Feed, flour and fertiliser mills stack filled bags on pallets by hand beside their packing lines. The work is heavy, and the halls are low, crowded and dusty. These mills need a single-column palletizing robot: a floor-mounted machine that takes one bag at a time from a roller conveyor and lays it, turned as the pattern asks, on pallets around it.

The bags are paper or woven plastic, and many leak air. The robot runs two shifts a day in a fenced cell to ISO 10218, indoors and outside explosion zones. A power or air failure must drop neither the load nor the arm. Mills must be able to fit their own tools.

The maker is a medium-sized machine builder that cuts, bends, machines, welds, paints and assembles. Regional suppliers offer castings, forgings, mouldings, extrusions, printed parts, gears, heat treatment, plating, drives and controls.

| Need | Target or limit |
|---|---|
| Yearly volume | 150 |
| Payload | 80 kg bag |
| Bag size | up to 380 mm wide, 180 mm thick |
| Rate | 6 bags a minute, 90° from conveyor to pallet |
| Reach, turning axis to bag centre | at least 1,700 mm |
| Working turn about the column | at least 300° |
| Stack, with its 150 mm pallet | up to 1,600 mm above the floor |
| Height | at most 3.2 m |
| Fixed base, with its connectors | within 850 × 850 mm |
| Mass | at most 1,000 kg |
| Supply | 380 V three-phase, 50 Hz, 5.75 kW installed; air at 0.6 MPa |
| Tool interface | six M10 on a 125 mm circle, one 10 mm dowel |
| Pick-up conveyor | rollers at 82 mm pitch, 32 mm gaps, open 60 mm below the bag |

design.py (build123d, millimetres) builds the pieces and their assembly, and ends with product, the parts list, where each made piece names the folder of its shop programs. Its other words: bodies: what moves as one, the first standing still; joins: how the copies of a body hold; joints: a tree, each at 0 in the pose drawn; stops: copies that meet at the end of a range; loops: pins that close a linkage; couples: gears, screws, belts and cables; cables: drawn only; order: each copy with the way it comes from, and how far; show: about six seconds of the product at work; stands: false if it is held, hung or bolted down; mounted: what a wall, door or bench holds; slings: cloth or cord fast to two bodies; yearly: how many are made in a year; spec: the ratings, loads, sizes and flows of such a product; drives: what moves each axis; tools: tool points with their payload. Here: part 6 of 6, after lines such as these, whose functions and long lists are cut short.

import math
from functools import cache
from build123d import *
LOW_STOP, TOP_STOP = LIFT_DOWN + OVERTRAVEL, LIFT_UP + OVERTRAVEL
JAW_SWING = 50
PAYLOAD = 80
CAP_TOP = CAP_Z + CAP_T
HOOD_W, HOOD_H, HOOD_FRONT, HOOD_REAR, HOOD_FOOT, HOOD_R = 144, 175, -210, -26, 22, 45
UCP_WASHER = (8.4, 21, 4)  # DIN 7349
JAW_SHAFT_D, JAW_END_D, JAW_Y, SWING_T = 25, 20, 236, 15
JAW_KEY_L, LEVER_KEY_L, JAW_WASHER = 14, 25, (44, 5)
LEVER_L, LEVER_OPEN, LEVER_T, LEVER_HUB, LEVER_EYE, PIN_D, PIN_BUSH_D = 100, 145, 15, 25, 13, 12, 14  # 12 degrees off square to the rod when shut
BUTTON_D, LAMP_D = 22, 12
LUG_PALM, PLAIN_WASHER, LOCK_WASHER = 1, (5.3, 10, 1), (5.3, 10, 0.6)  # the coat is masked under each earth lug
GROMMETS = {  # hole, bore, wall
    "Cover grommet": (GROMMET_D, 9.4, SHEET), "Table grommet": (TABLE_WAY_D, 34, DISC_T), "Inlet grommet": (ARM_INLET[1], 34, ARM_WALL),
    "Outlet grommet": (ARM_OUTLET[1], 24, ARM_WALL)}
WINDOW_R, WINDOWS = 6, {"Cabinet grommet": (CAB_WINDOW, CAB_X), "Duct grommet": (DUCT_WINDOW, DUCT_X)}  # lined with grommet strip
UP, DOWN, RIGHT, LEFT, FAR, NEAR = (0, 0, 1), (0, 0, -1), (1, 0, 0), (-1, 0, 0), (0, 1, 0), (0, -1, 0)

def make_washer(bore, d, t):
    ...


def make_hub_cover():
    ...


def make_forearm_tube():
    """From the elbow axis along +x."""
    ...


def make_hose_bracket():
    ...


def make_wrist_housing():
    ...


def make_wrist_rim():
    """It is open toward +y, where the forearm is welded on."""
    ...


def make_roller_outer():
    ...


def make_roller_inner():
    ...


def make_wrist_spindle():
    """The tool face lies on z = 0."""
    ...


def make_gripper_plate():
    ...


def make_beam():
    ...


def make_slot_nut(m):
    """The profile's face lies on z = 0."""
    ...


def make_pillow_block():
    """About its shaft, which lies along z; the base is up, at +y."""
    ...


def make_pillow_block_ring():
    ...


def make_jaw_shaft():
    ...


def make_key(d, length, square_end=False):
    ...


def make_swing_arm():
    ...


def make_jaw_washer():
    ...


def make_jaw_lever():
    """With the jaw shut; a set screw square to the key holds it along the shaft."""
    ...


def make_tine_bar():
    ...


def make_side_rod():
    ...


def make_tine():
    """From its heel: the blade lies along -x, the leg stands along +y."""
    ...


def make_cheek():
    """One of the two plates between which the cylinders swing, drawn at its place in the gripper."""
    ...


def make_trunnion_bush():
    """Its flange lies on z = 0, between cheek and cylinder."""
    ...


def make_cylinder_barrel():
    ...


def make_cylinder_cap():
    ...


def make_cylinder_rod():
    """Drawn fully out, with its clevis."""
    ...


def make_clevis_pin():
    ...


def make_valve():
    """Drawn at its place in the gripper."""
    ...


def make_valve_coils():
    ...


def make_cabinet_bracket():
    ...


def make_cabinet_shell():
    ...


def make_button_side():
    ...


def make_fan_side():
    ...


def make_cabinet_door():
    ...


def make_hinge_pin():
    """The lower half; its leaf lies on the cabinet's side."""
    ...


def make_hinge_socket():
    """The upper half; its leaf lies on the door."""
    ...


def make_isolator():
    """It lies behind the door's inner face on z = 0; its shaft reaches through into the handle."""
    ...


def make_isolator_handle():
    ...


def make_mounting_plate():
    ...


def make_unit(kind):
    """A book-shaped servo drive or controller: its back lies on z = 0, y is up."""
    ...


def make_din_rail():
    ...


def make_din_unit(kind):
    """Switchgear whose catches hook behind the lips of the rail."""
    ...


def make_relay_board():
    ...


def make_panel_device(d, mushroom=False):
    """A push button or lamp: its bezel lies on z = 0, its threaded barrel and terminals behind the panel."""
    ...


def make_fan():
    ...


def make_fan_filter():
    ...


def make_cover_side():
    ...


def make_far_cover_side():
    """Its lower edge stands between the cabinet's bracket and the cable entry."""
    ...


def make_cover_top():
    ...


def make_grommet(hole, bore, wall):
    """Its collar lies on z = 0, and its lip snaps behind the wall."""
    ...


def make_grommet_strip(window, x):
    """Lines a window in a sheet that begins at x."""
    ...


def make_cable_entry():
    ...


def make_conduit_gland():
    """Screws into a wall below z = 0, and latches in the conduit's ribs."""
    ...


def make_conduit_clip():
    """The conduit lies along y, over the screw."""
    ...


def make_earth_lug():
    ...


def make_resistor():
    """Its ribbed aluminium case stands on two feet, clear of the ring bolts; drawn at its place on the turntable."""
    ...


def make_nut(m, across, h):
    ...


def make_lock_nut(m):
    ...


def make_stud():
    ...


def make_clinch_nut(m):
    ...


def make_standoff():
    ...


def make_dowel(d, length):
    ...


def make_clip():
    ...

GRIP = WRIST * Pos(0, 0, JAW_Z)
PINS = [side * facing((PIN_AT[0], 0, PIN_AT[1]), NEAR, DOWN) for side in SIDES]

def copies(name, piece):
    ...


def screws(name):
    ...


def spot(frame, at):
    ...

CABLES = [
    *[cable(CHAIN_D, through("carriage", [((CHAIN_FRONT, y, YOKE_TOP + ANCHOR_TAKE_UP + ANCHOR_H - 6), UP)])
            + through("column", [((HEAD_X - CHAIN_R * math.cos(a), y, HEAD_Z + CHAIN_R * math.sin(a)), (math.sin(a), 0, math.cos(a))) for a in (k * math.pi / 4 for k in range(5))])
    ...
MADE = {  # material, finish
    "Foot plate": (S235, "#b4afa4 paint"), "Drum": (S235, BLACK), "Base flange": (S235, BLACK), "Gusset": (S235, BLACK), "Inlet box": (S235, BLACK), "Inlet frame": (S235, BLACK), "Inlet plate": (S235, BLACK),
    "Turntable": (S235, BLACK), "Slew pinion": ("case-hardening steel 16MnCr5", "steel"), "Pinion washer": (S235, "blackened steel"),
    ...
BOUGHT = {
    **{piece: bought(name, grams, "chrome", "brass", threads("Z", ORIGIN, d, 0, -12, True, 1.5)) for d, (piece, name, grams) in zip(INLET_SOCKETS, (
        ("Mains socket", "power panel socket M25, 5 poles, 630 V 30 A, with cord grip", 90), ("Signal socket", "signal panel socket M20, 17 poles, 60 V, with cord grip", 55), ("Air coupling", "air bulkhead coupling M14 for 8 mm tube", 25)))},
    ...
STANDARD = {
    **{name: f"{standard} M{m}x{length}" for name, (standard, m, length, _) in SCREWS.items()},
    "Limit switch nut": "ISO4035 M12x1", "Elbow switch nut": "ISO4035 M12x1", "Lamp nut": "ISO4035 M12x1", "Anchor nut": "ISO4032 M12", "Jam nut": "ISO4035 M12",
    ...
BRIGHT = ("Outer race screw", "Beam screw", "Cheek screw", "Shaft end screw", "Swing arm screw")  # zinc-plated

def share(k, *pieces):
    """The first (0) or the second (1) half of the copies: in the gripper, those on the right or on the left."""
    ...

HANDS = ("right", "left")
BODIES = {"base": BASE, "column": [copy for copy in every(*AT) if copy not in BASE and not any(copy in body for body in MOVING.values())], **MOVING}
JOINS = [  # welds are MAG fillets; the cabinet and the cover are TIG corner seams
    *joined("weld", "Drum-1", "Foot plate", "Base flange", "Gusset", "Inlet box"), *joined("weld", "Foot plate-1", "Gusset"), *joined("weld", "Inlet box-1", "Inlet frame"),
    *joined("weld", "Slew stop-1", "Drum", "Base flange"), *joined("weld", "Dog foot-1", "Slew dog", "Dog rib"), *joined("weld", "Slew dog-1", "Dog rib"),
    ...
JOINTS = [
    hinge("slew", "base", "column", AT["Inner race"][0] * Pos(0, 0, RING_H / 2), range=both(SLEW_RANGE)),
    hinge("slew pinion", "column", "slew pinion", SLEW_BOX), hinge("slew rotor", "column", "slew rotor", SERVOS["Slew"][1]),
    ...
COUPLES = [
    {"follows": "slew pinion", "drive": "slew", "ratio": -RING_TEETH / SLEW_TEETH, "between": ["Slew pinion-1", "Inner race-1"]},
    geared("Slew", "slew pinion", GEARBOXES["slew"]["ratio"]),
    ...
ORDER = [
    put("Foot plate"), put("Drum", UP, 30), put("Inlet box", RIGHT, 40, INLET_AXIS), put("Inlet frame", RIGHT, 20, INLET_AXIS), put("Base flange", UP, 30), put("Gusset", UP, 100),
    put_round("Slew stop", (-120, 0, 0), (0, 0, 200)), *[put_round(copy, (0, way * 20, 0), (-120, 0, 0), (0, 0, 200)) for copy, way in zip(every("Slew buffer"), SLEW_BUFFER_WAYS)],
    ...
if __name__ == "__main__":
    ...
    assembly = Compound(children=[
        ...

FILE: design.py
        *copies("Hub dowel", make_dowel(10, 24)),  # Hub dowel
        *copies("Hub cover", make_hub_cover()),  # Hub cover
        *copies("Forearm tube", make_forearm_tube()),  # Forearm tube
        *copies("Hose bracket", make_hose_bracket()),  # Hose bracket
        *copies("Wrist housing", make_wrist_housing()),  # Wrist housing
        *copies("Wrist rim", make_wrist_rim()),  # Wrist rim
        *copies("Wrist bearing outer", make_roller_outer()),  # Wrist bearing outer
        *copies("Wrist bearing inner", make_roller_inner()),  # Wrist bearing inner
        *copies("Wrist spindle", make_wrist_spindle()),  # Wrist spindle
        *copies("Tool dowel", make_dowel(10, 20)),  # Tool dowel
        *copies("Gripper plate", make_gripper_plate()),  # Gripper plate
        *copies("Beam", make_beam()),  # Beam
        *copies("Upper slot nut", make_slot_nut(8)),  # Upper slot nut
        *copies("Lower slot nut", make_slot_nut(8)),  # Lower slot nut
        *copies("Front slot nut", make_slot_nut(5)),  # Front slot nut
        *copies("Pillow block", make_pillow_block()),  # Pillow block
        *copies("Pillow block washer", make_washer(*UCP_WASHER)),  # Pillow block washer
        *copies("Pillow block ring", make_pillow_block_ring()),  # Pillow block ring
        *copies("Jaw shaft", make_jaw_shaft()),  # Jaw shaft
        *copies("Arm key", make_key(JAW_END_D, JAW_KEY_L, square_end=True)),  # Arm key
        *copies("Lever key", make_key(JAW_SHAFT_D, LEVER_KEY_L)),  # Lever key
        *copies("Swing arm", make_swing_arm()),  # Swing arm
        *copies("Jaw washer", make_jaw_washer()),  # Jaw washer
        *copies("Jaw lever", make_jaw_lever()),  # Jaw lever
        *copies("Lever bush", make_washer(PIN_D, PIN_BUSH_D, LEVER_T)),  # Lever bush
        *copies("Tine bar", make_tine_bar()),  # Tine bar
        *copies("Side rod", make_side_rod()),  # Side rod
        *copies("Tine", make_tine()),  # Tine
        *copies("Cheek", make_cheek()),  # Cheek
        *copies("Cheek nut", make_lock_nut(8)),  # Cheek nut
        *copies("Trunnion bush", make_trunnion_bush()),  # Trunnion bush
        *copies("Cylinder barrel", make_cylinder_barrel()),  # Cylinder barrel
        *copies("Cylinder cap", make_cylinder_cap()),  # Cylinder cap
        *copies("Cylinder rod", make_cylinder_rod()),  # Cylinder rod
        *copies("Clevis pin", make_clevis_pin()),  # Clevis pin
        *copies("Pin clip", make_clip()),  # Pin clip
        *copies("Valve", make_valve()),  # Valve
        *copies("Valve coils", make_valve_coils()),  # Valve coils
        *copies("Cabinet bracket", make_cabinet_bracket()),  # Cabinet bracket
        *copies("Cabinet shell", make_cabinet_shell()),  # Cabinet shell
        *copies("Button side", make_button_side()),  # Button side
        *copies("Fan side", make_fan_side()),  # Fan side
        *copies("Cabinet door", make_cabinet_door()),  # Cabinet door
        *copies("Door nut", make_clinch_nut(4)),  # Door nut
        *copies("Hinge pin", make_hinge_pin()),  # Hinge pin
        *copies("Hinge socket", make_hinge_socket()),  # Hinge socket
        *copies("Isolator", make_isolator()),  # Isolator
        *copies("Isolator handle", make_isolator_handle()),  # Isolator handle
        *copies("Outlet nut", make_clinch_nut(4)),  # Outlet nut
        *copies("Cover nut", make_clinch_nut(5)),  # Cover nut
        *copies("Mounting plate", make_mounting_plate()),  # Mounting plate
        *copies("Large drive", make_unit("large drive")),  # Large drive
        *copies("Small drive", make_unit("small drive")),  # Small drive
        *copies("Controller", make_unit("controller")),  # Controller
        *copies("DIN rail", make_din_rail()),  # DIN rail
        *copies("Breaker", make_din_unit("breaker")),  # Breaker
        *copies("Contactor", make_din_unit("contactor")),  # Contactor
        *copies("Safety relay", make_din_unit("safety relay")),  # Safety relay
        *copies("Supply", make_din_unit("supply")),  # Supply
        *copies("Terminals", make_din_unit("terminals")),  # Terminals
        *copies("Relay board", make_relay_board()),  # Relay board
        *copies("Board standoff", make_standoff()),  # Board standoff
        *copies("Push button", make_panel_device(BUTTON_D)),  # Push button
        *copies("Button nut", make_nut(BUTTON_D, 26, 6)),  # Button nut
        *copies("Lamp", make_panel_device(LAMP_D)),  # Lamp
        *copies("Lamp nut", make_nut(12, 18, 6)),  # Lamp nut
        *copies("Stop button", make_panel_device(BUTTON_D, mushroom=True)),  # Stop button
        *copies("Fan", make_fan()),  # Fan
        *copies("Fan filter", make_fan_filter()),  # Fan filter
        *copies("Cover side", make_cover_side()),  # Cover side
        *copies("Far cover side", make_far_cover_side()),  # Far cover side
        *copies("Cover top", make_cover_top()),  # Cover top
        *copies("Cover grommet", make_grommet(*GROMMETS["Cover grommet"])),  # Cover grommet
        *copies("Table grommet", make_grommet(*GROMMETS["Table grommet"])),  # Table grommet
        *copies("Inlet grommet", make_grommet(*GROMMETS["Inlet grommet"])),  # Inlet grommet
        *copies("Outlet grommet", make_grommet(*GROMMETS["Outlet grommet"])),  # Outlet grommet
        *copies("Cabinet grommet", make_grommet_strip(*WINDOWS["Cabinet grommet"])),  # Cabinet grommet
        *copies("Duct grommet", make_grommet_strip(*WINDOWS["Duct grommet"])),  # Duct grommet
        *copies("Cable entry", make_cable_entry()),  # Cable entry

        *copies("Conduit gland", make_conduit_gland()),  # Conduit gland
        *copies("Conduit clip", make_conduit_clip()),  # Conduit clip
        *copies("Earth lug", make_earth_lug()),  # Earth lug
        *copies("Earth washer", make_washer(*PLAIN_WASHER)),  # Earth washer
        *copies("Earth lock washer", make_washer(*LOCK_WASHER)),  # Earth lock washer
        *copies("Earth stud", make_stud()),  # Earth stud
        *copies("Earth nut", make_nut(5, 8, 4.7)),  # Earth nut
        *copies("Braking resistor", make_resistor()),  # Braking resistor
        *screws("Inlet screw"),  # Inlet screw
        *screws("Inner race screw"),  # Inner race screw
        *screws("Outer race screw"),  # Outer race screw
        *screws("Slew gearbox screw"),  # Slew gearbox screw
        *screws("Eccentric screw"),  # Eccentric screw
        *screws("Dog screw"),  # Dog screw
        *screws("Pinion screw"),  # Pinion screw
        *screws("Slew motor screw"),  # Slew motor screw
        *screws("Lift motor screw"),  # Lift motor screw
        *screws("Elbow motor screw"),  # Elbow motor screw
        *screws("Wrist motor screw"),  # Wrist motor screw
        *screws("Slew input screw"),  # Slew input screw
        *screws("Lift input screw"),  # Lift input screw
        *screws("Elbow input screw"),  # Elbow input screw
        *screws("Wrist input screw"),  # Wrist input screw
        *screws("Sole screw"),  # Sole screw
        *screws("Rail screw"),  # Rail screw
        *screws("Rack screw"),  # Rack screw
        *screws("Switch bracket screw"),  # Switch bracket screw
        *screws("Cap screw"),  # Cap screw
        *screws("Cleat screw"),  # Cleat screw
        *screws("Post screw"),  # Post screw
        *screws("Guide rod screw"),  # Guide rod screw
        *screws("Stand screw"),  # Stand screw
        *screws("Flange bearing screw"),  # Flange bearing screw
        *screws("Head set screw"),  # Head set screw
        *screws("Wheel set screw"),  # Wheel set screw
        *screws("Hood screw"),  # Hood screw
        *screws("Block screw"),  # Block screw
        *screws("Lift gearbox screw"),  # Lift gearbox screw
        *screws("Drive plate screw"),  # Drive plate screw
        *screws("Pinion set screw"),  # Pinion set screw
        *screws("Frame screw"),  # Frame screw
        *screws("Duct screw"),  # Duct screw
        *screws("Duct cap screw"),  # Duct cap screw
        *screws("Tow plate screw"),  # Tow plate screw
        *screws("Chain bracket screw"),  # Chain bracket screw
        *screws("Cable chain screw"),  # Cable chain screw
        *screws("Reducer screw"),  # Reducer screw
        *screws("Grease plug"),  # Grease plug
        *screws("Nose screw"),  # Nose screw
        *screws("Hub screw"),  # Hub screw
        *screws("Hub cover screw"),  # Hub cover screw
        *screws("Hose bracket screw"),  # Hose bracket screw
        *screws("Wrist gearbox screw"),  # Wrist gearbox screw
        *screws("Wrist bearing screw"),  # Wrist bearing screw
        *screws("Spindle screw"),  # Spindle screw
        *screws("Clamp screw"),  # Clamp screw
        *screws("Wrist plug"),  # Wrist plug
        *screws("Bumper screw"),  # Bumper screw
        *screws("Tool screw"),  # Tool screw
        *screws("Beam screw"),  # Beam screw
        *screws("Cheek screw"),  # Cheek screw
        *screws("Pillow block screw"),  # Pillow block screw
        *screws("Ring set screw"),  # Ring set screw
        *screws("Lever set screw"),  # Lever set screw
        *screws("Shaft end screw"),  # Shaft end screw
        *screws("Swing arm screw"),  # Swing arm screw
        *screws("Tine screw"),  # Tine screw
        *screws("Cylinder screw"),  # Cylinder screw
        *screws("Valve screw"),  # Valve screw
        *screws("Clip screw"),  # Clip screw
        *screws("Entry screw"),  # Entry screw
        *screws("Bracket screw"),  # Bracket screw
        *screws("Cabinet screw"),  # Cabinet screw
        *screws("Unit screw"),  # Unit screw
        *screws("DIN rail screw"),  # DIN rail screw
        *screws("Board screw"),  # Board screw
        *screws("Fan screw"),  # Fan screw
        *screws("Outlet screw"),  # Outlet screw
        *screws("Isolator screw"),  # Isolator screw
        *screws("Door screw"),  # Door screw
        *screws("Cover screw"),  # Cover screw
        *screws("Earth screw"),  # Earth screw
        *screws("Resistor screw"),  # Resistor screw
    ])

product = {
    "name": "Single-column bag palletizer",
    "yearly": 150,
    "pieces": {
        **{name: {"folder": name.lower().replace(" ", "_"), "material": material, "finish": finish} for name, (material, finish) in MADE.items()},
        **BOUGHT,
        **{name: {"bought": standard, **({"finish": "zinc steel"} if name in BRIGHT else {})} for name, standard in STANDARD.items()},
    },
    "bodies": BODIES,
    "joins": JOINS,
    "joints": JOINTS,
    "stops": [  # the buffered stops of slew and elbow lie just beyond the controller's ranges
        {"joint": "lift", "at": -LOW_STOP, "between": ["Buffer block-1", "Low buffer-1"]}, {"joint": "lift", "at": TOP_STOP, "between": ["Chain yoke-1", "Top buffer-1"]}],
    "loops": [{"between": [f"{hand} rod", f"{hand} jaw"], "at": list(PINS[k].position), "axis": FAR} for k, hand in enumerate(HANDS)],
    "couples": COUPLES,
    "slings": [["Bellows-1", "column", "carriage"], ["Cable chain-1", "column", "carriage"]],
    "drives": [  # the motor's torque through its gearing, less the losses
        # With a bag in the jaws the controller holds the slew to 45 degrees a second and the tool to 2.5 m/s2, so that the bag stays put on the tines
        {"joint": "slew", "by": ["Slew motor stator-1", "Slew motor rotor-1"], "rated": 1100, "peak": 1800, "speed": 90, "brake": True},  # 6.4 N m x 40 x 5
        {"joint": "lift", "by": ["Lift motor stator-1", "Lift motor rotor-1"], "rated": 2000, "peak": 5500, "speed": 900, "brake": True},  # 6.4 N m x 10 on a radius of 30
        {"joint": "elbow", "by": ["Elbow motor stator-1", "Elbow motor rotor-1"], "rated": 320, "peak": 800, "speed": 148},  # 3.2 N m x 121
        {"joint": "wrist", "by": ["Wrist motor stator-1", "Wrist motor rotor-1"], "rated": 100, "peak": 150, "speed": 225},  # 2.4 N m x 50; the peak is its gearbox's
        *[{"joint": f"{hand} jaw", "by": share(k, "Cylinder barrel", "Cylinder rod"), "rated": 60, "peak": 90, "speed": 125} for k, hand in enumerate(HANDS)],  # 990 N at 0.6 MPa: open, and shut
    ],
    "tools": [{"on": "Gripper plate-1", "at": list(spot(GRIP, (0, 0, -140))), "payload_kg": PAYLOAD}],
    "cables": CABLES,
    "order": ORDER,
    "show": [
        {"move": {"lift": -420, "elbow": -25, "wrist": 25}, "seconds": 0.9},
        {"move": {"right jaw": JAW_SWING, "left jaw": JAW_SWING}, "seconds": 0.4},
        {"move": {"lift": 520}, "seconds": 1.3},
        {"move": {"slew": 60, "elbow": -60, "wrist": -65}, "seconds": 2},
        {"move": {"lift": 380}, "seconds": 0.4},
        {"move": {"right jaw": 0, "left jaw": 0}, "seconds": 0.4},
        {"move": {"lift": 520}, "seconds": 0.3},
        {"move": {"slew": 0, "lift": 0, "elbow": 0, "wrist": 0}, "seconds": 1.3},
    ],
    "stands": False,
    "mounted": ["Foot plate-1"],  # by eight M20 floor anchors; it would tip without them
    "spec": {
        "grams": 880000,
        "size": [None, None, CAP_TOP + HOOD_H],
        "mates": [["Wrist spindle-1", "PCD 125"]],
        "loads": [{"on": "Gripper plate-1", "newtons": round(9.81 * PAYLOAD), "way": DOWN}],
        "volts": 380,
        "watts": 5750,
    },
}
